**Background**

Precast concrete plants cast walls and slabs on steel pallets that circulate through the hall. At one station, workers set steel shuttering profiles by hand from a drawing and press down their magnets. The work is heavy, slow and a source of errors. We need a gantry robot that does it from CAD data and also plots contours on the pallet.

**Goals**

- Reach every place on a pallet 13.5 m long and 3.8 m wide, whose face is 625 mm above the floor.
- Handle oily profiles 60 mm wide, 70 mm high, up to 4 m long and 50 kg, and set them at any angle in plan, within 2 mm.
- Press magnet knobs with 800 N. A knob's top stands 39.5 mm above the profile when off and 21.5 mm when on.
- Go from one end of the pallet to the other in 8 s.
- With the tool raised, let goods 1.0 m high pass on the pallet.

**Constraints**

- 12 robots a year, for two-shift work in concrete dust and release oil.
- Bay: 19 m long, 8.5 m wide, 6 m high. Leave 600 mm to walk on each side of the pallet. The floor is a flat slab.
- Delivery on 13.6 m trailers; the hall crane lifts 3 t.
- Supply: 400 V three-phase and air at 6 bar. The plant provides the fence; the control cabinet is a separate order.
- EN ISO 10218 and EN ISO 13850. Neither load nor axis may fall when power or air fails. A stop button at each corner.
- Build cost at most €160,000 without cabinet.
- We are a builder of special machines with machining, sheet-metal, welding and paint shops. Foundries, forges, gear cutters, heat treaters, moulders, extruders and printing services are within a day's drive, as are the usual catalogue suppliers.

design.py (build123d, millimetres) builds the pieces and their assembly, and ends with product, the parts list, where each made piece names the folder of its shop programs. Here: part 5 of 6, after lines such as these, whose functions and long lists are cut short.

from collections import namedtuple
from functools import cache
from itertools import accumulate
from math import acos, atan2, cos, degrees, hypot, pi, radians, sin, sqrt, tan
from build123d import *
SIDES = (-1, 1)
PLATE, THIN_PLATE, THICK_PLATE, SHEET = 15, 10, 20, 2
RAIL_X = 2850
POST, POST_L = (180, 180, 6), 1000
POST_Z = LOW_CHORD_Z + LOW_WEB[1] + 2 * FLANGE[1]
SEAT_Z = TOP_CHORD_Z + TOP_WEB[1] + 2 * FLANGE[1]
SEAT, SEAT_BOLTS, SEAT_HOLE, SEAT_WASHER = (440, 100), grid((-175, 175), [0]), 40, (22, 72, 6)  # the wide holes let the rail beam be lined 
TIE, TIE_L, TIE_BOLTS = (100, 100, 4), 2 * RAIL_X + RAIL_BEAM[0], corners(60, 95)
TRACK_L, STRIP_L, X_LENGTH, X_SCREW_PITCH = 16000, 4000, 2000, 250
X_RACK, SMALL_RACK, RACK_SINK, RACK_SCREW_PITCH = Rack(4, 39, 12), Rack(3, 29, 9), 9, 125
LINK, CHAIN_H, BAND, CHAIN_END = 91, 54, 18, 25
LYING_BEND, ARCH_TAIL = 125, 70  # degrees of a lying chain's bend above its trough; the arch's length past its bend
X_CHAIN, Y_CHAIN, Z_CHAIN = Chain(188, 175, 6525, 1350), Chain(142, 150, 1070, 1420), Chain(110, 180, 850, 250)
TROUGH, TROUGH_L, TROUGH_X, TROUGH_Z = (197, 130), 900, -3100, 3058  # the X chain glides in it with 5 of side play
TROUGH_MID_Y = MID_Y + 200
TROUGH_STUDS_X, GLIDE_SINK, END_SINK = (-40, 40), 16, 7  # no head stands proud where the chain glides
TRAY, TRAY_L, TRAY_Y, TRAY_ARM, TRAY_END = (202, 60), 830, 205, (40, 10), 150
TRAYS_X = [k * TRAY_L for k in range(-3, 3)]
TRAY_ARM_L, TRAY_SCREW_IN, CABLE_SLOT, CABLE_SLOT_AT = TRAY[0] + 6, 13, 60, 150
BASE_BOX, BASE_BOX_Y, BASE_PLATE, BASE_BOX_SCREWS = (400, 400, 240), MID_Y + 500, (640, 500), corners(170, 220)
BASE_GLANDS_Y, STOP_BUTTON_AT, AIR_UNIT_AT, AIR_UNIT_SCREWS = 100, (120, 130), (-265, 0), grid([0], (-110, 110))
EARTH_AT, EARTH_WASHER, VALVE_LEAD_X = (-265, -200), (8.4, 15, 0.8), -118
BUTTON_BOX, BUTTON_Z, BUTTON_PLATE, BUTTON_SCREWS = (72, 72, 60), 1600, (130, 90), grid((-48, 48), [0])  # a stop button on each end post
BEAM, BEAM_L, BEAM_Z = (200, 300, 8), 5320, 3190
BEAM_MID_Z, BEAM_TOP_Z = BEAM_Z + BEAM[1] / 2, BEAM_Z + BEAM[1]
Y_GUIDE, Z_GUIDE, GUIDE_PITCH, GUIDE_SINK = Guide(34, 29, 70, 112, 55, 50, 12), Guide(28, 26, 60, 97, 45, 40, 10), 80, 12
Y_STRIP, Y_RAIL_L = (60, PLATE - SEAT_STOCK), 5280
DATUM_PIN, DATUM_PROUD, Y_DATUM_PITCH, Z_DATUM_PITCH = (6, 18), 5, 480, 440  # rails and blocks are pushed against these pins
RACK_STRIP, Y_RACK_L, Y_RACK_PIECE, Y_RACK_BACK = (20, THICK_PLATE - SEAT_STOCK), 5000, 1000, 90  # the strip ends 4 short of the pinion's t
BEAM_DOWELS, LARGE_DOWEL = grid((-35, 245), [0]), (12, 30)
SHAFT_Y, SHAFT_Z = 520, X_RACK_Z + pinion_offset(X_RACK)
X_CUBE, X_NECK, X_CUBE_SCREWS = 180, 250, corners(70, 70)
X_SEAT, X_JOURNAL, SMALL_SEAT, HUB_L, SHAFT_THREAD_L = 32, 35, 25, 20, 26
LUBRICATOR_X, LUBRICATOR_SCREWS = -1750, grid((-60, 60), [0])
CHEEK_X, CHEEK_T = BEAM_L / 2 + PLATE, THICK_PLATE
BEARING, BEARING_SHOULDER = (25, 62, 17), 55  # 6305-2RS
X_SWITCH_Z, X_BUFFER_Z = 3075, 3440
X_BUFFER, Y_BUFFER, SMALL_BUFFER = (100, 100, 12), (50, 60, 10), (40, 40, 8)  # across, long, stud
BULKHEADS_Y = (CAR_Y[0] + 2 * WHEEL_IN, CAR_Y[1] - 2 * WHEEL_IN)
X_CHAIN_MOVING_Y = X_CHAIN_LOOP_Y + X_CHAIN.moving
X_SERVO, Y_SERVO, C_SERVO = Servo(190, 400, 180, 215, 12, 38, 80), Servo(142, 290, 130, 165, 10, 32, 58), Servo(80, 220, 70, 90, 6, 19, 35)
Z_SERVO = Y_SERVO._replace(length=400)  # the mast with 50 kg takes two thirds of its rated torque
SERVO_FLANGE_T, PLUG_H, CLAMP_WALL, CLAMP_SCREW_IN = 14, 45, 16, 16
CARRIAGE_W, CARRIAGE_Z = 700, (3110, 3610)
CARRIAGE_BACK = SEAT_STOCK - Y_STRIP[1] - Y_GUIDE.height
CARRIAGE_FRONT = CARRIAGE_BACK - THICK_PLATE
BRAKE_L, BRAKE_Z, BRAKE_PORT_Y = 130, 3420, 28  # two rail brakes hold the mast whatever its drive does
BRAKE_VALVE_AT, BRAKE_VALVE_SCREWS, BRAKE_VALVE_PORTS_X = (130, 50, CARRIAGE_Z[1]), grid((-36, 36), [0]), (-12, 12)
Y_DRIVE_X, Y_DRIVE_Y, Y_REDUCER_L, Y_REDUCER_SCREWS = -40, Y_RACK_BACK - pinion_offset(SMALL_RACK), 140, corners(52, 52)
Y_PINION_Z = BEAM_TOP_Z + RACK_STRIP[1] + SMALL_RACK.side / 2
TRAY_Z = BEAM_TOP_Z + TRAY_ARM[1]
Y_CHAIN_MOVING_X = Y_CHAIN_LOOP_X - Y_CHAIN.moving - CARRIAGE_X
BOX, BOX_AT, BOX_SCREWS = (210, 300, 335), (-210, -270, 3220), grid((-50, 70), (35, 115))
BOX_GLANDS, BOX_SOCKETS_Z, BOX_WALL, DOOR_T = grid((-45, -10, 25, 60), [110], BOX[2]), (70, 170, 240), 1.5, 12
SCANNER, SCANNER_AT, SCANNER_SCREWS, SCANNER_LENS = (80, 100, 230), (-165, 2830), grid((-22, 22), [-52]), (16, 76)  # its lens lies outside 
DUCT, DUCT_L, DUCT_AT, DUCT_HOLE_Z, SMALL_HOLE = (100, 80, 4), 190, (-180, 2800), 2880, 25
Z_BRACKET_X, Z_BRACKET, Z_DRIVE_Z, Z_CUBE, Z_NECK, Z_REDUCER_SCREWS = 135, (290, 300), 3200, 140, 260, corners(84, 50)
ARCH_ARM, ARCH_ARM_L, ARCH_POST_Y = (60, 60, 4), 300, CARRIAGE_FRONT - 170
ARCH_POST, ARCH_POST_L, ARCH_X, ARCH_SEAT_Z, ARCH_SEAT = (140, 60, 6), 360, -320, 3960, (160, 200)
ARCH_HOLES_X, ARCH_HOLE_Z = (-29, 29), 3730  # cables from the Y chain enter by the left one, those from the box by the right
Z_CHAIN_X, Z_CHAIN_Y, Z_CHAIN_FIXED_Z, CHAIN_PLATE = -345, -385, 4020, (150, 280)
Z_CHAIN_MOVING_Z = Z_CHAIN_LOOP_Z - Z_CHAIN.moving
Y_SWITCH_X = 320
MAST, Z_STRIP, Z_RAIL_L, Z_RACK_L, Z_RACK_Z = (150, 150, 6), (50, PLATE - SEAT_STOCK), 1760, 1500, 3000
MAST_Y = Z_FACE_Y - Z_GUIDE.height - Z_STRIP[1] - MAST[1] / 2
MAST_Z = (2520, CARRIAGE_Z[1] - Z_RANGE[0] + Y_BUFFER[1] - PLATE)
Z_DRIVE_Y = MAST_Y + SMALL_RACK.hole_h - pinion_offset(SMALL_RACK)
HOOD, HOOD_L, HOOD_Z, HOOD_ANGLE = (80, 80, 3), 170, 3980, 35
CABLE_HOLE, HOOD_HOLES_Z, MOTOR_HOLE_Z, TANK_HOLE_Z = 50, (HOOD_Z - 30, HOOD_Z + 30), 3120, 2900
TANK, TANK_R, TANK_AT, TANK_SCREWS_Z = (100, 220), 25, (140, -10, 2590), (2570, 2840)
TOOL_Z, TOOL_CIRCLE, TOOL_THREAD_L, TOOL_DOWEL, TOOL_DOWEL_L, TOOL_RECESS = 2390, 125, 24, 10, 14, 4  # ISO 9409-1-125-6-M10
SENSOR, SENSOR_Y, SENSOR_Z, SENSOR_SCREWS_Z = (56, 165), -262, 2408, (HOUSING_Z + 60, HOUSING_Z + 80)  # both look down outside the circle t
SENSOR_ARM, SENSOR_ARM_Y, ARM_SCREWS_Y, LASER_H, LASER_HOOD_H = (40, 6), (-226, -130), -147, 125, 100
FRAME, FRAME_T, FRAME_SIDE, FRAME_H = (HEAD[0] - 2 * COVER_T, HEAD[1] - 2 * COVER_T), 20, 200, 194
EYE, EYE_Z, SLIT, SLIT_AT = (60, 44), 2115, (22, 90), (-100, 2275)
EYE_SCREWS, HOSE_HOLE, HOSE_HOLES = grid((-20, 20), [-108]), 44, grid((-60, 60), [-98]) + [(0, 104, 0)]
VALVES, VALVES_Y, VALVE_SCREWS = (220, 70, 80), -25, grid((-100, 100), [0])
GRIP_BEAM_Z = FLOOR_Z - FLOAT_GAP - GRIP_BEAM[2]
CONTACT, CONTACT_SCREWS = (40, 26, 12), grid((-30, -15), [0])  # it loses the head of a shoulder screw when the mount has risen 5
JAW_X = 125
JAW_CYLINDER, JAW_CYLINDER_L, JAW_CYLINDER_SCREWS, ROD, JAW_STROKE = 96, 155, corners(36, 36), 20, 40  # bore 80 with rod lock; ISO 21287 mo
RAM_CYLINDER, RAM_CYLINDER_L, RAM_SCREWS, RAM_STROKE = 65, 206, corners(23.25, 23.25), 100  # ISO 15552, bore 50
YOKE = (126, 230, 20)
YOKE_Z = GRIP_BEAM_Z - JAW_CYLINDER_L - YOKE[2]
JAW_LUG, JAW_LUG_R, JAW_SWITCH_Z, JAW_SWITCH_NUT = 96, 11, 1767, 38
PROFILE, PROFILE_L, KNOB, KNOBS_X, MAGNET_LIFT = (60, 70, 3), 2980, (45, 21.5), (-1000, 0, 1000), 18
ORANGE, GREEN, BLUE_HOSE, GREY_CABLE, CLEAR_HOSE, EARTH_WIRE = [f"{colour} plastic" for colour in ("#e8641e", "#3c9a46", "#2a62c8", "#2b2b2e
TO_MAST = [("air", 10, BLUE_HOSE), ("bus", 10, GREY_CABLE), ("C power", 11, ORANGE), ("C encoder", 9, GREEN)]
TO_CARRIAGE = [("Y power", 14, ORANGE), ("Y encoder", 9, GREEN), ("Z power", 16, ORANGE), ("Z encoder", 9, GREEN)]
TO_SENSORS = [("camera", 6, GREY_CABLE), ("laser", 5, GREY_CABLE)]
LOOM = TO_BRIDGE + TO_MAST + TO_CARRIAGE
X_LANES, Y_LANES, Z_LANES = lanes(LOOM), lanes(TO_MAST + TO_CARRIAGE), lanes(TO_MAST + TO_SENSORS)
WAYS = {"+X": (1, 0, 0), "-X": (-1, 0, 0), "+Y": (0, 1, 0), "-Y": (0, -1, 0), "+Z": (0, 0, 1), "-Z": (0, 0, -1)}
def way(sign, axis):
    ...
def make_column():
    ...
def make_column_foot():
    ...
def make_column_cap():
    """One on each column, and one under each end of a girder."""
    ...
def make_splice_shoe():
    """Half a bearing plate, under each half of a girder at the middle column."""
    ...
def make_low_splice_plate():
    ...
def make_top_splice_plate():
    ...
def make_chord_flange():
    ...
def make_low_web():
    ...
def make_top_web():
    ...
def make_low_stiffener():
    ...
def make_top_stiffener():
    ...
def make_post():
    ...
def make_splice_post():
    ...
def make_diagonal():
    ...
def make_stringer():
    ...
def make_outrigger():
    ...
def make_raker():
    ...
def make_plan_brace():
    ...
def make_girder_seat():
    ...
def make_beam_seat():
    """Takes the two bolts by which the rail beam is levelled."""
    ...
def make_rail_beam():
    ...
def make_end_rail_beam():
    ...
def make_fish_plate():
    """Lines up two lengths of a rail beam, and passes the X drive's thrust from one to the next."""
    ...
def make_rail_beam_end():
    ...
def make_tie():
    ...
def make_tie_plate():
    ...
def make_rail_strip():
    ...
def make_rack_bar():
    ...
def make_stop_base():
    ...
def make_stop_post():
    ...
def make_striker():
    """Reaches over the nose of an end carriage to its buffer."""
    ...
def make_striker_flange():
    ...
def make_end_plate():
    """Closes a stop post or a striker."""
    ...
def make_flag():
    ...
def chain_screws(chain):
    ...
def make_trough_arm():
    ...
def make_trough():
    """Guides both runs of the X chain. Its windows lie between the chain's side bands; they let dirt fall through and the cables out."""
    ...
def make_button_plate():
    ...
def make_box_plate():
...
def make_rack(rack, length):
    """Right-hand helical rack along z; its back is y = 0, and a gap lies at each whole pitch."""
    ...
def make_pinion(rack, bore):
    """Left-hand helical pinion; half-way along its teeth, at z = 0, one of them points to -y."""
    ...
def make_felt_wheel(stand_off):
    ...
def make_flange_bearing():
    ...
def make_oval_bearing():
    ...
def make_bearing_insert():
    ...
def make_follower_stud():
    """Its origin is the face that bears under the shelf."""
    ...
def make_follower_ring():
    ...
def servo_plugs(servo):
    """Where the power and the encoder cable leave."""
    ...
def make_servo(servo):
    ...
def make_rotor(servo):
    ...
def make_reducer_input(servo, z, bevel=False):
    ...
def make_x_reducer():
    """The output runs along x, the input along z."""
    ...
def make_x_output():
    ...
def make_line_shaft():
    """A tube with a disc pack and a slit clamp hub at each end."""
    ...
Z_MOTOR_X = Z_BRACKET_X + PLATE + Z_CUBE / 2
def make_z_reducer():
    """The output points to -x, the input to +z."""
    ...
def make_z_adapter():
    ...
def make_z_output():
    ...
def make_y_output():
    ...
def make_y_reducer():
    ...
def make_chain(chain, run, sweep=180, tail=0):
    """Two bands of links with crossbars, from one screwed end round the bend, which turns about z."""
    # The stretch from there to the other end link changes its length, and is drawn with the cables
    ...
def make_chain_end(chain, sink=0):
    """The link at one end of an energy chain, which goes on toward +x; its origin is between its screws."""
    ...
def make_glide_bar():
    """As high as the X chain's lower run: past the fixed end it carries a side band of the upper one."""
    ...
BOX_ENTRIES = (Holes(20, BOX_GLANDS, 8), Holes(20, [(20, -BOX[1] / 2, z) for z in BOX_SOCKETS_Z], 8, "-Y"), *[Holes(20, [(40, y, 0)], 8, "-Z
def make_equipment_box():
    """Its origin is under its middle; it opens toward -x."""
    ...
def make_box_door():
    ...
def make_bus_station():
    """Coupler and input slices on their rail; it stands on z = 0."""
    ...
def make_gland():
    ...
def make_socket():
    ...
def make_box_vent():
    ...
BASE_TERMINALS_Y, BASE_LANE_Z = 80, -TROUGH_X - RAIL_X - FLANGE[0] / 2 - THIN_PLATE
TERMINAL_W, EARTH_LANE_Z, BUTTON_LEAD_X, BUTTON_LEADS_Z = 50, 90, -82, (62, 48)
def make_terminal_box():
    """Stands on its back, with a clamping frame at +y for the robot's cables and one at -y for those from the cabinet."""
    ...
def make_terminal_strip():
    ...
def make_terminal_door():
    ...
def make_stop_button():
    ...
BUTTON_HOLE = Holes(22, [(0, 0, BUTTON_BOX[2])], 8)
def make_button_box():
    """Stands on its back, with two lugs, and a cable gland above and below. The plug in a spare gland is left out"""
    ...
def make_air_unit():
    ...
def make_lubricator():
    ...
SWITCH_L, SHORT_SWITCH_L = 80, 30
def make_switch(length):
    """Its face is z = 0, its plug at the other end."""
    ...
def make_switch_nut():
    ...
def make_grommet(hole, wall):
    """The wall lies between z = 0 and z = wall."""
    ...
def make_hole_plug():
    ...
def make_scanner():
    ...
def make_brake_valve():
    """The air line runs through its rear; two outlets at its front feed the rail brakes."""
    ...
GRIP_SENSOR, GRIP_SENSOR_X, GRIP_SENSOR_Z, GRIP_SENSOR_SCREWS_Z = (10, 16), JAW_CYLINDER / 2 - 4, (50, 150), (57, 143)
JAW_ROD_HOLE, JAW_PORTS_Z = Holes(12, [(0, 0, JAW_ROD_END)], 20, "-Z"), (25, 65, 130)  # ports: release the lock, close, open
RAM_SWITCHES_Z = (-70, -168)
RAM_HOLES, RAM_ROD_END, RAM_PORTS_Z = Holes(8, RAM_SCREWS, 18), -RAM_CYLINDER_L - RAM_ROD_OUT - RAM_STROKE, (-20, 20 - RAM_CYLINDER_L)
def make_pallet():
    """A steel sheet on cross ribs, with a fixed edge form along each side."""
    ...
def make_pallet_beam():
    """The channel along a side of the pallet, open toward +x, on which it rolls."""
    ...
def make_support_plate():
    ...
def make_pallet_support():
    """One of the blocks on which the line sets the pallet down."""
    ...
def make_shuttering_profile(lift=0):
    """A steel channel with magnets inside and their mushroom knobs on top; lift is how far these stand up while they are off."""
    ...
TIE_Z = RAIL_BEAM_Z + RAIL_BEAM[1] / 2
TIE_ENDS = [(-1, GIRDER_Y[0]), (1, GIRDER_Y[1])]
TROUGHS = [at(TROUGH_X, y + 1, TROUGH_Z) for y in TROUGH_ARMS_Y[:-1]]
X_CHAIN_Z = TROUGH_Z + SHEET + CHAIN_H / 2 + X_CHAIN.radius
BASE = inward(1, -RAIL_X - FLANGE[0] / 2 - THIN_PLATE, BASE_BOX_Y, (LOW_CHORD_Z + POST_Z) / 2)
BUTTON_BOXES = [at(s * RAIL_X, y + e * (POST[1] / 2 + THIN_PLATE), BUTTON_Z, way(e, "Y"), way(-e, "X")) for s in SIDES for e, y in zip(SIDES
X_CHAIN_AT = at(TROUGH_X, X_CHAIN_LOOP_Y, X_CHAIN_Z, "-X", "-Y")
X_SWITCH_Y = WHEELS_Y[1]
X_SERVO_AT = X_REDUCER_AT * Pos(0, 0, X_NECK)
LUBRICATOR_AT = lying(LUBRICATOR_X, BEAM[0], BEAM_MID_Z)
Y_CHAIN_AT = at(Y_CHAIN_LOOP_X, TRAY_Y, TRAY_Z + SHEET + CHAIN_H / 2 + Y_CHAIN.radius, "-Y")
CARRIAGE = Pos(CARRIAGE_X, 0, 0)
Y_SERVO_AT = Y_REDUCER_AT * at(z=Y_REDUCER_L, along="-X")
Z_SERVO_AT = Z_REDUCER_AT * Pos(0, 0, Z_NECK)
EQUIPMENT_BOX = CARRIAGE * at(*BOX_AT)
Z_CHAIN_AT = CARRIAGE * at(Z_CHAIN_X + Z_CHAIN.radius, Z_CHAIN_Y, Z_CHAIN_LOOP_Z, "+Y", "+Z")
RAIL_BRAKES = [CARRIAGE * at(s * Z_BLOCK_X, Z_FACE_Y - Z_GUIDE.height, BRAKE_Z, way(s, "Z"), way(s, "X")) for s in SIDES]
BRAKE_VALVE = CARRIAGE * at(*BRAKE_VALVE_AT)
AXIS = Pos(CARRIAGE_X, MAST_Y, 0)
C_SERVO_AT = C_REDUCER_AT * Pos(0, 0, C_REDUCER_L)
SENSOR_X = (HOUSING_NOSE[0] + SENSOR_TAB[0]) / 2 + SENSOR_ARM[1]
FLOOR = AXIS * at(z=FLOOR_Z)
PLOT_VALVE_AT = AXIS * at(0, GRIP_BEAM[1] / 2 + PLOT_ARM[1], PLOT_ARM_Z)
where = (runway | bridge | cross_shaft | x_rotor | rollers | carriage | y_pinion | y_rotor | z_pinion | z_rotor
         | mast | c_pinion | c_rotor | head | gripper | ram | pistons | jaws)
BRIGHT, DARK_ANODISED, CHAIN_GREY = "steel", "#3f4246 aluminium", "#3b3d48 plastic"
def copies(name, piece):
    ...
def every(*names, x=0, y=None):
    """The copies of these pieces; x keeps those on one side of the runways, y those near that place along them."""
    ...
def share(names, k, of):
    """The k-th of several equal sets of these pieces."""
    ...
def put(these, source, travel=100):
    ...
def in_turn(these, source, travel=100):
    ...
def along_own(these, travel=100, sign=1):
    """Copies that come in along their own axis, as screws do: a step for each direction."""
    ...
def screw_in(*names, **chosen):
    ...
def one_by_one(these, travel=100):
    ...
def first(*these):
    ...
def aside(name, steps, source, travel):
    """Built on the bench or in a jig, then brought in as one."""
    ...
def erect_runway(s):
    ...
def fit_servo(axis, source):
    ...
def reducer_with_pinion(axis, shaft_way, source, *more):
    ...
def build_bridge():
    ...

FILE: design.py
def fit_mast():
    steps = (first("Mast-1") + put(every("Z strip", "Z flag"), "+Y") + in_turn(every("Mast lug", "Lug rib"), "+Y", 150) + put(every("Z rack strip"), "+X") + put(every("Mast top"), "+Z") + put(every("Mast foot"), "-Z")
             + put(every("Hood", "Chain plate"), "-Y") + put(every("Z datum pin"), "+Y") + put(every("Z rail"), "+Y") + put(every("Z rack"), "+X") + screw_in("Z rail screw", "Z rack screw") + put(every("Z buffer"), "+Z", 40))
    drive = reducer_with_pinion("Z", "-X", "+X", "Z reducer adapter")
    drive[-1] = {"put": drive[-1]["put"], "path": [[0, -10, 0], [250, 0, 0]]}  # into mesh from the front
    cap = aside("fall stop", first("Mast cap-1") + put(every("Fall buffer"), "-Z"), "+Z", 150)
    return aside("mast", steps, "-Z", 2000) + cap + screw_in("Mast cap screw") + drive + screw_in("Z reducer screw") + fit_servo("Z", "+Z")


def build_jaw_pair(k):
    mine = lambda *names: share(names, k, 2)
    steps = (first(*mine("Jaw cylinder", "Jaw piston")) + put(mine("Grip sensor"), way(-SIDES[k], "X")) + along_own(mine("Grip sensor screw", "Yoke sleeve"))
             + put(mine("Yoke"), "-Z") + along_own(mine("Yoke screw")) + in_turn(mine("Cam stud", "Cam plate"), "-Z") + put(mine("Cam guide"), "-Z", 200) + along_own(mine("Cam guide screw")))
    for n, e in zip((2 * k, 2 * k + 1), SIDES):
        its = lambda *names: share(names, n, 4)
        slide = first(*its("Jaw slide")) + along_own(its("Slide bush")) + put(its("Jaw"), "-Z") + along_own(its("Jaw screw", "Jaw insert")) + along_own(its("Jaw insert screw"))
        steps += aside(f"jaw {n + 1}", slide, way(e, "Y"), 150) + put(its("Cam pin"), "+X", 150) + along_own(its("Cam pin screw"))
    steps += (put(mine("Guide rod"), "-Y", 250) + along_own(mine("Jaw plate"), sign=-1) + along_own(mine("Jaw plate dowel", "Jaw plate screw")) + in_turn(mine("Jaw switch", "Jaw switch nut"), "-Y")
              + along_own(mine("Beam sleeve")))
    return aside(f"jaw pair {k + 1}", steps, "-Z", 150)


def fit_head():
    reducer = first(*every("C reducer", "C reducer input", "C reducer output")) + aside("C pinion with its pin", first("C pinion-1") + put(every("C pinion dowel"), "+Z"), "-Z", 100) + screw_in("C pinion screw")
    turning_unit = (first("Gear housing-1") + put(every("Roller ring outer", "Roller ring inner"), "-Z") + screw_in("Outer ring screw") + put(every("C wheel"), "-Z") + screw_in("Inner ring screw")
                    + aside("C reducer with pinion", reducer, "+Z", 250) + screw_in("Mesh screw", "C reducer screw") + fit_servo("C", "+Z") + aside("lid", first("Gear lid-1") + put(every("Lip seal"), "+Z"), "-Z", 100)
                    + screw_in("Lid screw", "Housing dowel", "Grease nipple") + put(every("Tool dowel"), "-Z") + put(every("Sensor arm"), "-Y", 200) + screw_in("Sensor arm screw")
                    + put(every("Laser sensor", "Laser hood"), "+X") + put(every("Camera"), "-X") + screw_in("Sensor screw"))
    frame = first(*every("Head side")) + screw_in("Frame dowel") + put(every("Head top"), "+Z") + screw_in("Top screw")
    beam = (first("Gripper beam-1") + put(every("Float shaft"), "+Z") + put(every("Ram cylinder", "Ram piston", "Ram switch"), "-Z") + screw_in("Ram screw") + put(every("Ram pad"), "-Z") + build_jaw_pair(0) + build_jaw_pair(1) + screw_in("Jaw cylinder screw")
            + aside("plotter", first("Plot arm-1") + put(every("Plot valve"), "+Y") + screw_in("Plot valve screw"), "+Y", 100) + screw_in("Plot arm screw") + put(every("Float spring"), "+Z"))
    floor = (first("Head floor-1") + put(every("Ball bushing", "Float buffer", "Profile sensor"), "-Z", 200) + put(every("Valve terminal", "Contact switch"), "+Z")
             + screw_in("Ball bushing screw", "Valve screw", "Profile sensor screw", "Contact switch screw", "Hose grommet", "Plot grommet") + aside("gripper", beam, "-Z", 220) + screw_in("Float pin"))
    return (aside("turning unit", turning_unit, "-Z", 600) + screw_in("Housing screw") + aside("head frame", frame, "-Z", 100) + screw_in("Tool screw") + aside("sprung gripper", floor, "-Z", 200) + screw_in("Floor screw")
            + aside("front", first("Front cover-1") + put(every("Pane"), "+Y"), "-Y", 200) + put(every("Rear cover"), "+Y", 200) + screw_in("Cover screw") + put(every("Paint tank"), "+X") + screw_in("Tank screw", "Mast grommet"))


def fit_electrics():
    box = first("Equipment box-1") + put(every("Bus station"), "-X", 250) + screw_in("Bus station screw", "Gland", "Service socket", "Box vent") + put(every("Box door"), "-X") + screw_in("Door screw")
    troughs = [step for k, trough in enumerate(every("Trough")) for step in aside(f"trough {k + 1}", first(trough) + put(share(["Trough stud"], k, len(TROUGHS)), "+Z", 30), "+Z", 100)]
    return (aside("equipment box", box, "-Y", 400) + one_by_one(every("Box screw"), 40) + troughs + screw_in("Trough nut") + put(every("Glide bar"), "+Z", 150) + screw_in("Glide bar screw")
            + put(every("Terminal box", "Terminal strip", "Terminal door"), "-X")
            + screw_in("Terminal box screw", "Button box", "Button box screw", "Stop button", "Air unit", "Air unit screw", "Earth washer", "Earth screw")
            + in_turn(every(*[f"{axis} {end}" for axis in "XYZ" for end in ("chain end", "chain")]), "+Z", 150) + screw_in(*[f"{axis} {end} screw" for axis in "XYZ" for end in ("chain", "tow")]))


def assembly_order():
    ties = [step for k, e in enumerate(SIDES) for step in aside(f"tie {k + 1}", first(f"Tie-{k + 1}") + put(every("Tie plate")[k::2], way(-e, "Y")), way(e, "Y"), 200)]
    return (first(*every("Anchor stud")) + erect_runway(-1) + erect_runway(1) + ties + screw_in("Tie bolt") + build_bridge() + fit_mast() + fit_head() + fit_electrics()
            + put(every("Pallet support"), "+Z") + aside("pallet", first(*every("Pallet beam")) + put(every("Pallet"), "+Z", 200), "+Z", 100) + put(every("Shuttering profile", "Laid profile"), "+Z"))


# ---------------------------------------------------------------- cables and hoses

def via(body, frame, *points):
    """Points (x, y, z, heading) that are given in a frame, on one body."""
    turned = lambda heading: (frame * Pos(Vector(WAYS.get(heading, heading)).normalized())).position - frame.position
    return [[body, list((frame * Pos(x, y, z)).position), list(turned(heading))] for x, y, z, heading in points]


def cable(d, finish, *stretches):
    return {"d": d, "finish": finish, "through": [point for stretch in stretches for point in stretch]}


def in_chain(axis, lane, level=0):
    """From a chain's fixed end round its bend to its moving end; lane is the place across it."""
    place, chain, fixed, bend, moving = {"X": (X_CHAIN_AT, X_CHAIN, "runways", "bridge", "bridge"), "Y": (Y_CHAIN_AT, Y_CHAIN, "bridge", "carriage", "carriage"),
                                         "Z": (Z_CHAIN_AT, Z_CHAIN, "carriage", "carriage", "mast")}[axis]
    r = chain.radius + level
    turn = [point for angle in (0, 45, 90, 135, 180) for point in via(bend, place * Rot(0, 0, angle), (0, -r, lane, "+X"))]
    return via(fixed, place, (-chain.fixed, -r, lane, "+X")) + turn + via(moving, place, (-chain.moving, r, lane, "-X"))

def chain_bands():
    """The side bands of each chain between its last drawn link and its end link."""
    for side in SIDES:
        for level in (-BAND, 0, BAND):
            for place, chain, fixed, moving in ((X_CHAIN_AT, X_CHAIN, "runways", "bridge"), (Y_CHAIN_AT, Y_CHAIN, "bridge", "carriage")):
                r, z = chain.radius + level, side * chain_screws(chain)[1]
                yield cable(BAND, CHAIN_GREY, via(fixed, place, (LINK - CHAIN_END - chain.fixed, -r, z, "+X")), *[via(moving, place * Rot(0, 0, angle), (0, -r, z, "+X")) for angle in (0, 180 - LYING_BEND)])
            r, z = Z_CHAIN.radius + level, side * chain_screws(Z_CHAIN)[1]
            yield cable(BAND, CHAIN_GREY, via("carriage", Z_CHAIN_AT, (-ARCH_TAIL, r, z, "-X")), via("mast", Z_CHAIN_AT, (LINK - CHAIN_END - Z_CHAIN.moving, r, z, "-X")))


def plug(body, place, servo, name):
    """Straight into a servo's power or encoder plug."""
    x, y, z = servo_plugs(servo)[name.endswith("encoder")]
    return via(body, place, (x, y, z + 10, "-Z"), (x, y, z, "-Z"))


def to_bridge(name):
    """From the terminals, or the air unit, up into the trough and through the X chain onto the left end carriage."""
    lane = X_LANES[name]
    x, z, slot_y = TROUGH_X + lane, X_CHAIN_Z - X_CHAIN.radius, TROUGH_MID_Y + CABLE_SLOT_AT + 10
    start = (via("runways", BASE * Pos(*AIR_UNIT_AT), (-30, 10, 40, "-X"), (-110, 90, 60, "+Y")) if name == "air"
             else via("runways", BASE, *[(-BASE_GLANDS_Y, y, BASE_LANE_Z - lane, "+Y") for y in (BASE_TERMINALS_Y, BASE_BOX[1] / 2 + 60)]))
    turn = TRAY_Y - X_CHAIN_MOVING_Y - CHAIN_END
    return (start + via("runways", WORLD, (x, slot_y, z - 300, "+Z"), (x, slot_y, z - 60, "+Z"), (x, slot_y - 60, z, "-Y")) + in_chain("X", -lane)
            + via("bridge", WORLD, (x, X_CHAIN_MOVING_Y + CHAIN_END, TOW_Z, "+Y"), (TROUGH_X + turn, TRAY_Y - lane, TOW_Z, "+X")))


def in_tray(name, x):
    """Over the end carriage into the tray, and along it as far as x."""
    y = TRAY_Y - X_LANES[name]
    return to_bridge(name) + via("bridge", WORLD, (-CHEEK_X - 40, y, TRAY_LANE_Z, "+X"), (x, y, TRAY_LANE_Z, "+X"))


def to_carriage(name):
    return in_tray(name, -TRAY_L) + in_chain("Y", Y_LANES[name])


def in_box(gland, dx=0, dy=0):
    """Down through a gland of the equipment box to the bus station."""
    x, y, z = BOX_GLANDS[gland]
    return via("carriage", EQUIPMENT_BOX, (x + dx, y + dy, z + 50, "-Z"), (x + dx, y + dy, z - 12, "-Z"), (60 + dx, 20 * gland + 10 + dy, BOX[2] / 2 + 50, "-Z"))


def backward(stretch):
    return [[body, point, [-v for v in heading]] for body, point, heading in stretch[::-1]]


def to_mast(name):
    """Through the back of the arch post, up its channel, over the Z chain and through the hood into the mast."""
    lane = Z_LANES[name]
    x, y = ARCH_X + IN_ARCH[name], Z_CHAIN_Y + lane
    climb = via("carriage", CARRIAGE, (x, ARCH_POST_Y + 20, ARCH_HOLE_Z, "-Y"), (x, ARCH_POST_Y - 15, ARCH_HOLE_Z, "-Y"), (x, y, ARCH_HOLE_Z + 110, "+Z"), (Z_CHAIN_X, y, ARCH_SEAT_Z - 10, "+Z"))
    slope, hole_z, u = (0, cos(radians(90 - HOOD_ANGLE)), -sin(radians(90 - HOOD_ANGLE))), HOOD_HOLES_Z[name not in ("air", "bus")], IN_MAST[name]
    inlet = [(u, MAST[2] / 2 - MAST[1] / 2 + slope[1] * k, hole_z + slope[2] * k, slope) for k in (-180, -30, 30)]
    return climb + in_chain("Z", lane) + via("mast", AXIS, (u, Z_CHAIN_Y - MAST_Y + lane, Z_CHAIN_MOVING_Z - 200, "-Z"), *inlet, (u, -25 * (name not in ("air", "bus")), hole_z - 160, "-Z"))


def out_of_mast(name):
    """Through the hole above the C motor."""
    u = IN_MAST[name]
    return via("mast", AXIS, (u, -25, MOTOR_HOLE_Z + 90, "-Z"), (u, MAST[2] / 2 - MAST[1] / 2, MOTOR_HOLE_Z, (0, -1, -0.7)))


def through_bore(x, y):
    """Down the mast's foot and the C wheel, where it has the mast's length to twist in."""
    return via("mast", AXIS, (x, y, MAST_Z[0] + 200, "-Z")) + via("head", AXIS, (x, y, TOOL_Z - 30, "-Z"))


def air_port(k):
    """Down into one of the two rear ports of the brake valve, through which the air line runs."""
    x = BRAKE_VALVE_PORTS_X[k]
    return via("carriage", BRAKE_VALVE, (5 * x, 150, 130, (-x / 24, -0.5, -1)), (x, 50, 30, "-Y"), (x, 32, 30, "-Y"))


def supply_runs():
    ends = {"X switch": to_bridge("X switch") + via("bridge", WORLD, (-CHEEK_X - 60, 420, TOW_Z, "+Y"), (-CHEEK_X - 60, BULKHEADS_Y[1], TOW_Z, "+Y"), (-CHEEK_X, X_SWITCH_Y, TOW_Z, "+X"), (60 - CHEEK_X, X_SWITCH_Y, TOW_Z - 60, "-Z"), (70 - CHEEK_X, X_SWITCH_Y, X_SWITCH_Z + 50, "-Z"))
            + via("bridge", where["X switch"][0], (0, 0, -SWITCH_L - 12, "+Z"))}
    drain = TRAY_END + CABLE_SLOT_AT
    ends["lubricator"] = (in_tray("lubricator", TRAYS_X[0] + drain - 40) + via("bridge", WORLD, (TRAYS_X[0] + drain, 262, TRAY_Z - 10, "-Z"), (TRAYS_X[0] + drain + 200, 262, BEAM_Z, "+X"))
                          + via("bridge", LUBRICATOR_AT, (48, -160, 62, "-X")))
    for name, y in (("X power", 244), ("X encoder", 222)):
        x = servo_plugs(X_SERVO)[name.endswith("encoder")][0]
        low = SHAFT_Z - X_NECK - X_SERVO.length - PLUG_H - 10
        ends[name] = (in_tray(name, -TRAY_L) + via("bridge", WORLD, (-drain - 70, y, TRAY_LANE_Z, "+X"), (-drain - 10, y, TRAY_LANE_Z - 60, "-Z"), (-drain - 10, y, BEAM_Z, "-Z"), (x, SHAFT_Y - 130, low + 300, "-Z"),
                                                       (x, SHAFT_Y - 130, low, "-Z"), (x, SHAFT_Y - 65, low - 65, "+Y")) + plug("bridge", X_SERVO_AT, X_SERVO, name))
    exit_x, z = Y_CHAIN_MOVING_X - CHAIN_END, TRAY_LANE_Z + 2 * Y_CHAIN.radius
    for name, _, _ in TO_CARRIAGE:
        y, s = TRAY_Y - Y_LANES[name], SIDES[name.endswith("encoder")]
        if name[0] == "Y":
            x, top = Y_DRIVE_X + s * servo_plugs(Y_SERVO)[1][0], CARRIAGE_Z[1] + Y_REDUCER_L + Y_SERVO.length + PLUG_H + 10
            loop = ([(x + 140, y, z, "-X"), (x, y - 20, z + 140, "+Z"), (x, Y_DRIVE_Y + 130, top, "+Z"), (x, Y_DRIVE_Y + 65, top + 65, "-Y")] if s > 0
                    else [(x, y, z, "-X"), (x - 130, y - 60, z + 110, (0, -0.7, 1)), (x - 140, Y_DRIVE_Y + 30, top, (0, -0.4, 1)), (x - 70, Y_DRIVE_Y, top + 70, "+X")])
            way_there = via("carriage", CARRIAGE, *loop) + plug("carriage", Y_SERVO_AT, Y_SERVO, name)
        else:
            x, top = Z_MOTOR_X + s * servo_plugs(Z_SERVO)[1][0], Z_DRIVE_Z + Z_NECK + Z_SERVO.length + PLUG_H + 10
            way_there = via("carriage", CARRIAGE, (exit_x, y, z, "-X"), (exit_x - 55 + 12 * s, y - 55 + 12 * s, z, "-Y"), (x, Z_DRIVE_Y + 65, top + 65, "-Y")) + plug("carriage", Z_SERVO_AT, Z_SERVO, name)
        ends[name] = to_carriage(name) + way_there
    for name, _, _ in TO_MAST:
        y, x = TRAY_Y - Y_LANES[name], ARCH_X + IN_ARCH[name]
        ends[name] = to_carriage(name) if name != "air" else backward(air_port(0))
        if name == "bus":
            x = BOX_AT[0] + BOX_GLANDS[2][0]
            ends[name] += via("carriage", CARRIAGE, (x + 130, y, z - 40, "-X"), (x, 100, z - 80, "-Y"), (x, -70, z - 110, "-Y")) + in_box(2)
        else:
            ends[name] += via("carriage", CARRIAGE, (-200, y, z, "-X"), (x, 80, z, "-Y")) + to_mast(name)
    ends["air"] += through_bore(IN_MAST["air"], 0) + to_valves(-60)
    for name in ("C power", "C encoder"):
        ends[name] += out_of_mast(name) + plug("mast", C_SERVO_AT, C_SERVO, name)
    return [cable(10, BLUE_HOSE, to_carriage("air"), air_port(1))] + [cable(d, colour, ends[name]) for name, d, colour in LOOM]


def to_valves(x):
    rear = VALVES_Y + VALVES[1] / 2
    return via("head", FLOOR, (x, rear + 75, FRAME_T + 90, "-Z"), (x, rear + 15, FRAME_T + 22, "-Y"), (x, rear, FRAME_T + 22, "-Y"))


def from_box(name, gland, dx=0):
    x, y = (BOX_AT[0] + BOX_GLANDS[gland][0] + ARCH_X + IN_ARCH[name]) / 2, BOX_AT[1] + BOX_GLANDS[gland][1]
    return backward(in_box(gland, dx)) + via("carriage", CARRIAGE, (x, y + 16 * gland + 2 * dx, ARCH_HOLE_Z - 40, (-0.6, -0.3, 1))) + to_mast(name)


def carriage_runs():
    """From the bus station to the valve terminal, the sensors on the mast and the switches and valve on the carriage; from that valve to the rail brakes."""
    runs = [cable(10, GREY_CABLE, from_box("bus", 0), through_bore(IN_MAST["bus"], 0), to_valves(60))]
    for (name, d, colour), s, height in zip(TO_SENSORS, SIDES, (SENSOR[1], LASER_H + LASER_HOOD_H)):
        drop = via("mast", AXIS, (s * SENSOR_X, SENSOR_Y + 30, MOTOR_HOLE_Z - 250, "-Z"), (s * SENSOR_X, SENSOR_Y, SENSOR_Z + height + 16, "-Z"))
        runs.append(cable(d, colour, from_box(name, 1, 2.7 * s), out_of_mast(name), drop))
    top, gland_x = CARRIAGE_Z[1] + 14, BOX_AT[0] + BOX_GLANDS[3][0]

    def over_deck(y, dx, dy):
        """Round the back of the Y reducer, and down to the last gland."""
        return via("carriage", CARRIAGE, (y - 52, 70, top, "+Y"), (20, y, top, "-X"), (gland_x + 40, y, top, "-X"), (gland_x + dx, 60, top + dy, "-Y"), (gland_x + dx, -125, top + 20 + dy, "-Y")) + in_box(3, dx, dy)

    plug_end = lambda name: via("carriage", where[name][0], (0, 0, -SWITCH_L - 12, "-Z"))
    runs.append(cable(4, GREY_CABLE, plug_end("Y switch"), via("carriage", CARRIAGE, (Y_SWITCH_X, -128, BEAM_MID_Z + 25, "+Z"), (Y_SWITCH_X, -110, top - 20, "+Z"), (Y_SWITCH_X, -85, top, "+Y"), (Y_SWITCH_X - 40, -25, top, "-X"), (100, -25, top, "-X")), over_deck(104, 0, -2.8)))
    runs.append(cable(4, GREY_CABLE, plug_end("Z switch"), via("carriage", CARRIAGE, (20, -26, BEAM_MID_Z, "+X"), (60, -51, BEAM_MID_Z + 60, "+Z"), (60, -51, BEAM_TOP_Z + 20, "+Z"), (60, -48, top - 22, "+Z"), (50, -22, top, "+Y")), over_deck(99, 2.5, 1.5)))
    runs.append(cable(4, GREY_CABLE, via("carriage", BRAKE_VALVE, (-15, 0, 70, "-X")), via("carriage", CARRIAGE, (75, 45, top + 30, (-0.5, 0, -1))), over_deck(109, -2.5, 1.5)))
    for s, x, brake in zip(SIDES, BRAKE_VALVE_PORTS_X, RAIL_BRAKES):
        deck = CARRIAGE_Z[1] + 6
        round_reducer = [(80, -8, deck, "-X"), (36, 40, deck, "+Y"), (36, 80, deck, "+Y"), (10, 105, deck, "-X"), (-96, 105, deck, "-X"), (-122, 80, deck, "-Y")] * (s < 0)
        runs.append(cable(6, BLUE_HOSE, via("carriage", BRAKE_VALVE, (x, -32, 18, "-Y")), via("carriage", CARRIAGE, *round_reducer, (s * 110, -80, deck, "-Y"), (s * 110, -106, deck - 30, "-Z"), (s * 112, -106, BRAKE_Z + 25, "-Z")),
                          via("carriage", brake, (Z_GUIDE.block_w / 2 + 12, BRAKE_PORT_Y, 0, "-X"))))
    x, y, _ = BOX_ENTRIES[2].spots[0]
    in_duct = via("carriage", CARRIAGE, (DUCT_AT[0], -135, DUCT_AT[1] + DUCT_L + 30, "-Z"), (DUCT_AT[0], -135, DUCT_HOLE_Z + 60, "-Z"), (DUCT_AT[0], CARRIAGE_FRONT - 5, DUCT_HOLE_Z, "+Y"), (DUCT_AT[0], CARRIAGE_BACK + 5, DUCT_HOLE_Z, "+Y"))
    runs.append(cable(6, GREY_CABLE, via("carriage", EQUIPMENT_BOX, (60, y + 20, BOX[2] / 2 - 50, "-Z"), (x, y, 12, "-Z"), (x, y, -30, "-Z")), in_duct, via("carriage", where["Scanner"][0], (0, SCANNER[1] / 2, 0, "-Z"))))
    return runs


def head_runs():
    """From the valve terminal through the floor to the cylinders, switches and plotter."""
    front, rear, hole_y, runs = VALVES_Y - VALVES[1] / 2, VALVES_Y + VALVES[1] / 2, HOSE_HOLES[0][1], []
    out = lambda x, dy=0: via("head", FLOOR, (x, front, FRAME_T + 28 - 2 * dy, "-Y"), (x, hole_y + dy, FRAME_T - 4, "-Z"), (x, hole_y + dy, -10, "-Z"))
    port = lambda x, y, z, dx=0: via("gripper", AXIS, (x + dx, y - 42, z + 30, "-Z"), (x, y - 12, z, "+Y"), (x, y, z, "+Y"))
    release, close, opening = [YOKE_Z + YOKE[2] + z for z in JAW_PORTS_Z]
    for k, s in enumerate(SIDES):
        x, face, under_beam = s * HOSE_HOLES[1][0], -JAW_CYLINDER / 2 - 14, GRIP_BEAM_Z - 10
        sensor_z, switch_top = YOKE_Z + YOKE[2] + sum(GRIP_SENSOR_Z) / 2, GRIP_BEAM_Z + RAM_SWITCHES_Z[k] + 28
        runs += [cable(6, BLUE_HOSE, out(x + 12 * s), port(s * JAW_X, face, opening)),
                 cable(6, BLUE_HOSE, out(x + 4 * s), via("gripper", AXIS, (s * 95, hole_y - 8, opening, "-Z")), port(s * JAW_X, face, close)),
                 cable(6, BLUE_HOSE, out(x - 4 * s), via("gripper", AXIS, (s * 80, hole_y - 4, opening - 20, "-Z")), port(s * JAW_X, face, release, -14 * s)),
                 cable(4, GREY_CABLE, out(x + 6 * s, -9), via("gripper", AXIS, (x + 8 * s, hole_y - 20, opening - 20, "-Z"), (s * JAW_X, -YOKE[1] / 2 - 8, YOKE_Z, "-Z"), (s * JAW_X, -160, JAW_SWITCH_Z + 25, "-Z")),
                       via("gripper", where["Jaw switch"][k], (0, 0, -SHORT_SWITCH_L - 12, "+Z"))),
                 cable(3, GREY_CABLE, out(x, -9), via("gripper", AXIS, (x + 4 * s, hole_y, under_beam + 15, "-Z"), (s * (JAW_X - JAW_CYLINDER / 2 - 8), -70, sensor_z, "+Y"), (s * (JAW_X - JAW_CYLINDER / 2 - 3), -8, sensor_z, "+Y"))),
                 cable(3, GREY_CABLE, out(HOSE_HOLES[1][0] - 6 - 5 * k, -9), via("gripper", AXIS, (46 - 4 * k, hole_y, under_beam, "-Z"), (44 - 4 * k, -50, switch_top - 6, "+Y"), (RAM_CYLINDER / 2 + 2, -3.5, switch_top - 6, "+Y")))]
    for s, ram_port in zip(SIDES, RAM_PORTS_Z[::-1]):
        x, z = s * (HOSE_HOLES[1][0] - 12), GRIP_BEAM_Z + ram_port
        runs.append(cable(6, BLUE_HOSE, out(x), via("gripper", AXIS, (s * 42, hole_y, z + 35, "-Z"), (s * 20, hole_y, z, way(-s, "X")), (0, hole_y + 22, z, "+Y"), (0, -RAM_CYLINDER / 2 - 14, z, "+Y"))))
    runs.append(cable(4, GREY_CABLE, via("head", FLOOR, (56, front, FRAME_T + 14, "-Y"), (56, hole_y + 10, FRAME_T - 4, "-Z"), (56, hole_y + 10, -15, "-Z"), (EYE[0] / 2 + 5, hole_y - 2, -35, "-X"))))
    runs.append(cable(4, GREY_CABLE, via("head", where["Contact switch"][0], (-CONTACT[0], 0, CONTACT[2] / 2, "-X")), via("head", FLOOR, (82, rear + 20, FRAME_T + 22, "-Y"), (82, rear, FRAME_T + 22, "-Y"))))
    to_nozzle = lambda x: (via("head", FLOOR, (x, HOSE_HOLES[2][1], FRAME_T + 4, "-Z"), (x, HOSE_HOLES[2][1], -10, "-Z")) + via("gripper", PLOT_VALVE_AT, (x, 18, 200, "-Z"), (x, 18, 70, "-Z")))
    runs.append(cable(6, BLUE_HOSE, via("head", FLOOR, (28, rear, FRAME_T + 25, "+Y"), (22, rear + 60, FRAME_T + 34, "+Y")), to_nozzle(5)))
    (x, y, z), face = TANK_AT, MAST[0] / 2
    into_mast = lambda dy: via("mast", AXIS, (face + 20, dy, TANK_HOLE_Z, "-X"), (face - 20, dy, TANK_HOLE_Z, "-X"), (dy, 18, TANK_HOLE_Z - 80, "-Z")) + through_bore(dy, 18)
    runs.append(cable(6, CLEAR_HOSE, via("mast", AXIS, (x, y, z + TANK[1] + 16, "+Z")), into_mast(-6), to_nozzle(-5)))
    runs.append(cable(6, BLUE_HOSE, via("mast", AXIS, (x + 50, y - 24, z - 70, "+X"), (x + 85, y - 10, z - 30, "+Z"), (x + 65, 6, TANK_HOLE_Z - 60, "+Z")), into_mast(6), to_valves(-30)))
    return runs


def base_runs():
    """From the terminals to the stop button, the air unit's dump valve and the runway's earth screw."""
    (x, y), low, half = EARTH_AT, BASE_TERMINALS_Y - TERMINAL_W, BASE_BOX[1] / 2
    button = via("runways", BASE, (-BASE_GLANDS_Y, low, BASE_LANE_Z, "-Y"), (0, -50, 90, "+X"), (STOP_BUTTON_AT[0], 40, 90, "+Y"), (*STOP_BUTTON_AT, BASE_BOX[2] + 8 - 45, "+Z"))
    valve = via("runways", BASE, (VALVE_LEAD_X, BASE_TERMINALS_Y, BASE_LANE_Z, "+Y"), (VALVE_LEAD_X, half + 50, BASE_LANE_Z, "+Y"), (-190, half + 110, 100, "-X"), (AIR_UNIT_AT[0], 85, 42, "-Y"))
    earth = via("runways", BASE, (-BASE_GLANDS_Y, low, EARTH_LANE_Z, "-Y"), (-BASE_GLANDS_Y, -half - 50, EARTH_LANE_Z, "-Y"), (-180, -half - 120, 50, "-X"), (x, y - 50, 5, "+Y"), (x, y - 6.5, 5, "+Y"))
    return [cable(7, GREY_CABLE, button), cable(5, GREY_CABLE, valve), cable(7, EARTH_WIRE, earth)]


def button_runs():
    """From the terminals along the low chord to each left end post, and from there under the tie to the right one."""
    runs, gland, contact, depth = [], BUTTON_BOX[1] / 2 + 20, BUTTON_HOLE.d / 2, BUTTON_BOX[2] / 2
    x, z, top = -RAIL_X - POST[0] / 2 - 20, POST_Z + 3.5, BASE_BOX[1] / 2
    for k, ((e, end), lead_z) in enumerate(zip(TIE_ENDS, BUTTON_LEADS_Z)):
        left, right = BUTTON_BOXES[k::2]
        out = via("runways", BASE, (BUTTON_LEAD_X, BASE_TERMINALS_Y, lead_z, "+Y"), (BUTTON_LEAD_X, top + 50, lead_z, "+Y"), (BUTTON_LEAD_X, top + 90, 10, "-Z"))
        along = via("runways", WORLD, (x, BASE_BOX_Y + e * 300, z, way(e, "Y")), (x, end - e * 120, z, way(e, "Y")), (x + 60, end - e * 25, z, "+X"))
        runs.append(cable(7, GREY_CABLE, out, along, via("runways", left, (0, -gland, depth, "+Y"), (0, -contact, depth, "+Y"))))
        tie_y = end + e * (THICK_PLATE + THIN_PLATE + TIE[0] / 2)
        rise = lambda box, s: via("runways", box, (0, contact, depth, "+Y"), (0, gland, depth, "+Y")) + via("runways", WORLD, (s * RAIL_X, tie_y, SEAT_Z, "+Z"), (s * (RAIL_X - 150), tie_y, TIE_Z - TIE[1] / 2 - 3.5, way(-s, "X")))
        runs.append(cable(7, GREY_CABLE, rise(left, -1), backward(rise(right, 1))))
    return runs


def grease_runs():
    """From the lubricator along the beam's back to the axles of the two X felt wheels; those of Y and Z are greased by hand."""
    z, y = SHAFT_Z + felt_offset(X_RACK), BEAM[0] + 8
    return [cable(4, CLEAR_HOSE, via("bridge", LUBRICATOR_AT, (-s * 48, -190, 30, way(-s, "X"))),
                  via("bridge", WORLD, (LUBRICATOR_X + s * 300, y, BEAM_Z + 20, way(s, "X")), (s * (CHEEK_X - 335), y, BEAM_Z + 20, way(s, "X")), (s * (CHEEK_X - 185), SHAFT_Y - 150, z + 20, "+Y"),
                      (s * (CHEEK_X - 40), SHAFT_Y, z, way(s, "X")), (s * CHEEK_X, SHAFT_Y, z, way(s, "X")))) for s in SIDES]


WORLD = Location()
TOW_Z, TRAY_LANE_Z = X_CHAIN_Z + X_CHAIN.radius, TRAY_Z + SHEET + CHAIN_H / 2
IN_MAST = {"air": -7, "bus": 7, "camera": -16, "C power": -6, "C encoder": 6, "laser": 15}
IN_ARCH = {"air": -41, "C power": -29, "C encoder": -17, "laser": 17, "camera": 25, "bus": 36}


def cable_runs():
    return [*supply_runs(), *base_runs(), *button_runs(), *carriage_runs(), *head_runs(), *grease_runs(), *chain_bands()]


if __name__ == "__main__":
    assembly = Compound(children=[
        *copies("Anchor stud", make_rod(24, 60)),  # Anchor stud
        *copies("Column foot", make_column_foot()),  # Column foot
        *copies("Anchor washer", make_sleeve(25, 44, 4)),  # Anchor washer
        *copies("Anchor nut", make_nut(24)),  # Anchor nut
        *copies("Column", make_column()),  # Column
        *copies("Column cap", make_column_cap()),  # Column cap
        *copies("Bearing plate", make_column_cap()),  # Bearing plate
        *copies("Splice shoe", make_splice_shoe()),  # Splice shoe
        *copies("Column bolt", make_bolt(20, 55)),  # Column bolt
        *copies("Column nut", make_nut(20)),  # Column nut
        *copies("Chord flange", make_chord_flange()),  # Chord flange
        *copies("Low web", make_low_web()),  # Low web
        *copies("Top web", make_top_web()),  # Top web
        *copies("Low stiffener", make_low_stiffener()),  # Low stiffener
        *copies("Top stiffener", make_top_stiffener()),  # Top stiffener
        *copies("Post", make_post()),  # Post
        *copies("Splice post", make_splice_post()),  # Splice post
        *copies("Low splice plate", make_low_splice_plate()),  # Low splice plate
        *copies("Top splice plate", make_top_splice_plate()),  # Top splice plate
        *copies("Splice bolt", make_bolt(16, 40)),  # Splice bolt
        *copies("Splice nut", make_nut(16)),  # Splice nut
        *copies("Diagonal", make_diagonal()),  # Diagonal
        *copies("Stringer", make_stringer()),  # Stringer
        *copies("Outrigger", make_outrigger()),  # Outrigger
        *copies("Raker", make_raker()),  # Raker
        *copies("Plan brace", make_plan_brace()),  # Plan brace
        *copies("Girder seat", make_girder_seat()),  # Girder seat
        *copies("Beam seat", make_beam_seat()),  # Beam seat
        *copies("Levelling bolt", make_bolt(20, 130)),  # Levelling bolt
        *copies("Levelling washer", make_sleeve(*SEAT_WASHER)),  # Levelling washer
        *copies("Levelling nut", make_nut(20)),  # Levelling nut
        *copies("Levelling lock washer", make_sleeve(*SEAT_WASHER)),  # Levelling lock washer
        *copies("Levelling lock nut", make_nut(20)),  # Levelling lock nut
        *copies("Rail beam", make_rail_beam()),  # Rail beam
        *copies("End rail beam", make_end_rail_beam()),  # End rail beam
        *copies("Fish plate", make_fish_plate()),  # Fish plate
        *copies("Fish plate screw", make_cap_screw(8, 20)),  # Fish plate screw
        *copies("Rail beam end", make_rail_beam_end()),  # Rail beam end
        *copies("Tie plate", make_tie_plate()),  # Tie plate
        *copies("Tie", make_tie()),  # Tie
        *copies("Tie bolt", make_bolt(16, 30)),  # Tie bolt
        *copies("Rail strip", make_rail_strip()),  # Rail strip
        *copies("Rack bar", make_rack_bar()),  # Rack bar
        *copies("X rail", make_x_rail()),  # X rail
        *copies("X rail screw", make_cap_screw(12, 50)),  # X rail screw
        *copies("X rack", make_rack(X_RACK, X_LENGTH)),  # X rack
        *copies("X rack screw", make_cap_screw(8, 45)),  # X rack screw
        *copies("Stop base", make_stop_base()),  # Stop base
        *copies("Stop post", make_stop_post()),  # Stop post
        *copies("Stop post cap", make_end_plate()),  # Stop post cap
        *copies("Striker flange", make_striker_flange()),  # Striker flange
        *copies("Striker", make_striker()),  # Striker
        *copies("Striker cap", make_end_plate()),  # Striker cap
        *copies("Striker screw", make_cap_screw(8, 20)),  # Striker screw
        *copies("X flag", make_flag()),  # X flag
        *copies("Trough arm", make_trough_arm()),  # Trough arm
        *copies("Trough", make_trough()),  # Trough
        *copies("Trough stud", make_stud(6, 20)),  # Trough stud
        *copies("Trough nut", make_lock_nut()),  # Trough nut
        *copies("Glide bar", make_glide_bar()),  # Glide bar
        *copies("Glide bar screw", make_cap_screw(6, 50)),  # Glide bar screw
        *copies("X chain end", make_chain_end(X_CHAIN, END_SINK)),  # X chain end
        *copies("X chain screw", make_cap_screw(6, 60)),  # X chain screw
        *copies("Box plate", make_box_plate()),  # Box plate
        *copies("Terminal box", make_terminal_box()),  # Terminal box
        *copies("Terminal strip", make_terminal_strip()),  # Terminal strip
        *copies("Terminal door", make_terminal_door()),  # Terminal door
        *copies("Terminal box screw", make_cap_screw(8, 12)),  # Terminal box screw
        *copies("Button plate", make_button_plate()),  # Button plate
        *copies("Button box", make_button_box()),  # Button box
        *copies("Button box screw", make_cap_screw(6, 12)),  # Button box screw
        *copies("Stop button", make_stop_button()),  # Stop button
        *copies("Air unit", make_air_unit()),  # Air unit
        *copies("Air unit screw", make_cap_screw(8, 12)),  # Air unit screw
        *copies("Earth washer", make_sleeve(*EARTH_WASHER)),  # Earth washer
        *copies("Earth screw", make_cap_screw(8, 10)),  # Earth screw
        *copies("Support plate", make_support_plate()),  # Support plate
        *copies("Pallet support", make_pallet_support()),  # Pallet support
        *copies("Pallet beam", make_pallet_beam()),  # Pallet beam
        *copies("Pallet", make_pallet()),  # Pallet
        *copies("Shuttering profile", make_shuttering_profile()),  # Shuttering profile
        *copies("Laid profile", make_shuttering_profile(MAGNET_LIFT)),  # Laid profile
        *copies("Bridge beam", make_bridge_beam()),  # Bridge beam
        *copies("Beam plate", make_beam_plate()),  # Beam plate
        *copies("Beam bolt", make_cap_screw(16, 35)),  # Beam bolt
        *copies("Beam dowel", make_pin(*LARGE_DOWEL)),  # Beam dowel
        *copies("Beam plug", make_hole_plug()),  # Beam plug
        *copies("Y strip", make_y_strip()),  # Y strip
        *copies("Y datum pin", make_pin(*DATUM_PIN)),  # Y datum pin
        *copies("Y rack strip", make_y_rack_strip()),  # Y rack strip
        *copies("Truss chord", make_truss_chord()),  # Truss chord
        *copies("Truss brace", make_truss_brace()),  # Truss brace
        *copies("Truss strut", make_truss_strut()),  # Truss strut
        *copies("Bridge leg", make_bridge_leg()),  # Bridge leg
        *copies("Leg step", make_leg_plate()),  # Leg step
        *copies("Lower leg", make_lower_leg()),  # Lower leg
        *copies("Leg foot", make_leg_plate()),  # Leg foot
        *copies("Console", make_console()),  # Console
        *copies("Console rib", make_console_rib()),  # Console rib
        *copies("Tray arm", make_tray_arm()),  # Tray arm
        *copies("Y flag", make_flag()),  # Y flag
        *copies("Y rail", make_guide_rail(Y_GUIDE, Y_RAIL_L)),  # Y rail
        *copies("Y rail screw", make_cap_screw(8, 30)),  # Y rail screw
        *copies("Y rack", make_rack(SMALL_RACK, Y_RACK_PIECE)),  # Y rack
        *copies("Y rack screw", make_cap_screw(8, 35)),  # Y rack screw
        *copies("Y buffer", make_buffer(Y_BUFFER)),  # Y buffer
        *copies("Tray", make_tray()),  # Tray
        *copies("Tray screw", make_button_screw(10)),  # Tray screw
        *copies("Y chain end", make_chain_end(Y_CHAIN)),  # Y chain end
        *copies("Y chain screw", make_cap_screw(6, 65)),  # Y chain screw

        *copies("Lubricator", make_lubricator()),  # Lubricator
        *copies("Lubricator screw", make_cap_screw(8, 16)),  # Lubricator screw
        *copies("X reducer", make_x_reducer()),  # X reducer
        *copies("X reducer screw", make_cap_screw(12, 35)),  # X reducer screw
        *copies("X servo", make_servo(X_SERVO)),  # X servo
        *copies("X servo screw", make_cap_screw(12, 30)),  # X servo screw
        *copies("Inner cheek", make_inner_cheek()),  # Inner cheek
        *copies("Outer cheek", make_outer_cheek()),  # Outer cheek
        *copies("Wheel cheek", make_wheel_cheek()),  # Wheel cheek
        *copies("Carriage roof", make_carriage_roof()),  # Carriage roof
        *copies("Carriage nose", make_carriage_nose()),  # Carriage nose
        *copies("Roller shelf", make_roller_shelf()),  # Roller shelf
        *copies("Buffer bracket", make_buffer_bracket()),  # Buffer bracket
        *copies("Buffer rib", make_buffer_rib()),  # Buffer rib
        *copies("X buffer", make_buffer(X_BUFFER)),  # X buffer
        *copies("Follower stud", make_follower_stud()),  # Follower stud
        *copies("Follower washer", make_sleeve(17, 30, 3)),  # Follower washer
        *copies("Follower nut", make_nut(16, thin=True)),  # Follower nut
        *copies("Left scraper", make_left_scraper()),  # Left scraper
        *copies("Right scraper", make_right_scraper()),  # Right scraper
        *copies("Scraper screw", make_cap_screw(6, 16)),  # Scraper screw
        *copies("Axle", make_axle()),  # Axle
        *copies("Axle screw", make_cap_screw(8, 20)),  # Axle screw
        *copies("Wheel bearing inner", make_sleeve(BEARING[0], 36.6, BEARING[2])),  # Wheel bearing inner
        *copies("Inner spacer", make_inner_spacer()),  # Inner spacer
        *copies("Outer spacer", make_outer_spacer()),  # Outer spacer
        *copies("Flange bearing", make_flange_bearing()),  # Flange bearing
        *copies("Flange bearing screw", make_cap_screw(12, 30)),  # Flange bearing screw
        *copies("Bearing arm", make_bearing_arm()),  # Bearing arm
        *copies("Bearing bridge", make_bearing_bridge()),  # Bearing bridge
        *copies("Oval bearing", make_oval_bearing()),  # Oval bearing
        *copies("Oval bearing screw", make_cap_screw(12, 30)),  # Oval bearing screw
        *copies("X felt wheel", make_felt_wheel(12)),  # X felt wheel
        *copies("Hook", make_hook()),  # Hook
        *copies("Hook screw", make_cap_screw(10, 35)),  # Hook screw
        *copies("X switch", make_switch(SWITCH_L)),  # X switch
        *copies("X switch nut", make_switch_nut()),  # X switch nut
        *copies("Chain arm", make_chain_arm()),  # Chain arm
        *copies("Chain arm screw", make_cap_screw(10, 25)),  # Chain arm screw
        *copies("X chain", make_chain(X_CHAIN, X_CHAIN.moving, LYING_BEND)),  # X chain
        *copies("X tow screw", make_cap_screw(6, 65)),  # X tow screw
        *copies("X reducer output", make_x_output()),  # X reducer output
        *copies("Line shaft", make_line_shaft()),  # Line shaft
        *copies("Coupling screw", make_cap_screw(10, 35)),  # Coupling screw
        *copies("Pinion shaft", make_pinion_shaft()),  # Pinion shaft
        *copies("Bearing insert", make_bearing_insert()),  # Bearing insert
        *copies("Oval bearing insert", make_bearing_insert()),  # Oval bearing insert
        *copies("Insert screw", make_set_screw(8, 8)),  # Insert screw
        *copies("X key", make_key(X_SEAT)),  # X key
        *copies("X pinion", make_pinion(X_RACK, X_SEAT)),  # X pinion
        *copies("X pinion washer", make_large_shaft_washer()),  # X pinion washer
        *copies("X pinion screw", make_cap_screw(10, 25)),  # X pinion screw
        *copies("X rotor", make_rotor(X_SERVO)),  # X rotor
        *copies("X reducer input", make_reducer_input(X_SERVO, X_NECK, bevel=True)),  # X reducer input
        *copies("X clamp screw", make_cap_screw(6, 16)),  # X clamp screw
        *copies("Wheel", make_wheel()),  # Wheel
        *copies("Wheel bearing outer", make_sleeve(36.7, BEARING[1], BEARING[2])),  # Wheel bearing outer
        *copies("Follower ring", make_follower_ring()),  # Follower ring
        *copies("Carriage plate", make_carriage_plate()),  # Carriage plate
        *copies("Deck", make_deck()),  # Deck
        *copies("Chain post", make_chain_post()),  # Chain post
        *copies("Chain seat", make_chain_seat()),  # Chain seat
        *copies("Z bracket", make_z_bracket()),  # Z bracket
        *copies("Z rib", make_z_rib()),  # Z rib
        *copies("Box shelf", make_box_shelf()),  # Box shelf
        *copies("Box rib", make_box_rib()),  # Box rib
        *copies("Scanner duct", make_scanner_duct()),  # Scanner duct
        *copies("Arch arm", make_arch_arm()),  # Arch arm
        *copies("Arch post", make_arch_post()),  # Arch post
        *copies("Arch grommet", make_grommet(CABLE_HOLE, ARCH_POST[2])),  # Arch grommet
        *copies("Arch seat", make_arch_seat()),  # Arch seat
        *copies("Arch plate", make_arch_plate()),  # Arch plate
        *copies("Block datum pin", make_pin(*DATUM_PIN)),  # Block datum pin
        *copies("Y block", make_guide_block(Y_GUIDE, 34)),  # Y block
        *copies("Y block screw", make_cap_screw(8, 30)),  # Y block screw
        *copies("Z block", make_guide_block(Z_GUIDE)),  # Z block
        *copies("Rail brake", make_rail_brake()),  # Rail brake
        *copies("Brake valve", make_brake_valve()),  # Brake valve
        *copies("Brake valve screw", make_cap_screw(5, 16)),  # Brake valve screw
        *copies("Z block washer", make_sleeve(8.4, 16, 1.6)),  # Z block washer
        *copies("Z block screw", make_cap_screw(8, 30)),  # Z block screw
        *copies("Y reducer", make_y_reducer()),  # Y reducer
        *copies("Y reducer screw", make_cap_screw(10, 30)),  # Y reducer screw
        *copies("Y servo", make_servo(Y_SERVO)),  # Y servo
        *copies("Y servo screw", make_cap_screw(10, 30)),  # Y servo screw
        *copies("Y felt wheel", make_felt_wheel(CARRIAGE_Z[1] - PLATE - Y_PINION_Z - SMALL_RACK.side / 2)),  # Y felt wheel
        *copies("Z reducer", make_z_reducer()),  # Z reducer
        *copies("Z reducer adapter", make_z_adapter()),  # Z reducer adapter
        *copies("Z reducer screw", make_cap_screw(10, 30)),  # Z reducer screw
        *copies("Z servo", make_servo(Z_SERVO)),  # Z servo
        *copies("Z servo screw", make_cap_screw(10, 30)),  # Z servo screw
        *copies("Z felt wheel", make_felt_wheel(12)),  # Z felt wheel
        *copies("Y switch", make_switch(SWITCH_L)),  # Y switch
        *copies("Z switch", make_switch(SWITCH_L)),  # Z switch
        *copies("Carriage switch nut", make_switch_nut()),  # Carriage switch nut
        *copies("Equipment box", make_equipment_box()),  # Equipment box
        *copies("Box screw", make_cap_screw(8, 20)),  # Box screw
        *copies("Bus station", make_bus_station()),  # Bus station
        *copies("Bus station screw", make_cap_screw(5, 12)),  # Bus station screw
        *copies("Box door", make_box_door()),  # Box door
        *copies("Door screw", make_cap_screw(6, 20)),  # Door screw
        *copies("Gland", make_gland()),  # Gland
        *copies("Service socket", make_socket()),  # Service socket
        *copies("Box vent", make_box_vent()),  # Box vent
        *copies("Scanner", make_scanner()),  # Scanner
        *copies("Scanner grommet", make_grommet(SMALL_HOLE, THICK_PLATE)),  # Scanner grommet
        *copies("Scanner screw", make_cap_screw(8, 30)),  # Scanner screw
        *copies("Y chain", make_chain(Y_CHAIN, Y_CHAIN.moving, LYING_BEND)),  # Y chain
        *copies("Y tow screw", make_cap_screw(6, 65)),  # Y tow screw
        *copies("Z chain", make_chain(Z_CHAIN, Z_CHAIN.fixed, tail=ARCH_TAIL)),  # Z chain
        *copies("Z chain screw", make_cap_screw(6, 65)),  # Z chain screw
        *copies("Y reducer output", make_y_output()),  # Y reducer output
        *copies("Y key", make_key(SMALL_SEAT)),  # Y key
        *copies("Y pinion", make_pinion(SMALL_RACK, SMALL_SEAT)),  # Y pinion
        *copies("Y pinion washer", make_small_shaft_washer()),  # Y pinion washer
        *copies("Y pinion screw", make_cap_screw(8, 20)),  # Y pinion screw
        *copies("Y rotor", make_rotor(Y_SERVO)),  # Y rotor
        *copies("Y reducer input", make_reducer_input(Y_SERVO, Y_REDUCER_L)),  # Y reducer input
        *copies("Y clamp screw", make_cap_screw(6, 16)),  # Y clamp screw
        *copies("Z reducer output", make_z_output()),  # Z reducer output
        *copies("Z key", make_key(X_SEAT)),  # Z key
        *copies("Z pinion", make_pinion(SMALL_RACK, X_SEAT)),  # Z pinion
        *copies("Z pinion washer", make_large_shaft_washer()),  # Z pinion washer
        *copies("Z pinion screw", make_cap_screw(10, 25)),  # Z pinion screw
        *copies("Z rotor", make_rotor(Z_SERVO)),  # Z rotor
        *copies("Z reducer input", make_reducer_input(Z_SERVO, Z_NECK, bevel=True)),  # Z reducer input
        *copies("Z clamp screw", make_cap_screw(6, 16)),  # Z clamp screw
        *copies("Mast", make_mast()),  # Mast
        *copies("Z strip", make_z_strip()),  # Z strip
        *copies("Z datum pin", make_pin(*DATUM_PIN)),  # Z datum pin
        *copies("Z rack strip", make_z_rack_strip()),  # Z rack strip
        *copies("Mast top", make_mast_top()),  # Mast top
        *copies("Mast foot", make_mast_foot()),  # Mast foot
        *copies("Mast lug", make_mast_lug()),  # Mast lug
        *copies("Lug rib", make_z_rib()),  # Lug rib
        *copies("Hood", make_hood()),  # Hood
        *copies("Chain plate", make_chain_plate()),  # Chain plate
        *copies("Z flag", make_flag()),  # Z flag
        *copies("Z rail", make_guide_rail(Z_GUIDE, Z_RAIL_L)),  # Z rail
        *copies("Z rail screw", make_cap_screw(8, 25)),  # Z rail screw
        *copies("Z rack", make_rack(SMALL_RACK, Z_RACK_L)),  # Z rack
        *copies("Z rack screw", make_cap_screw(8, 35)),  # Z rack screw
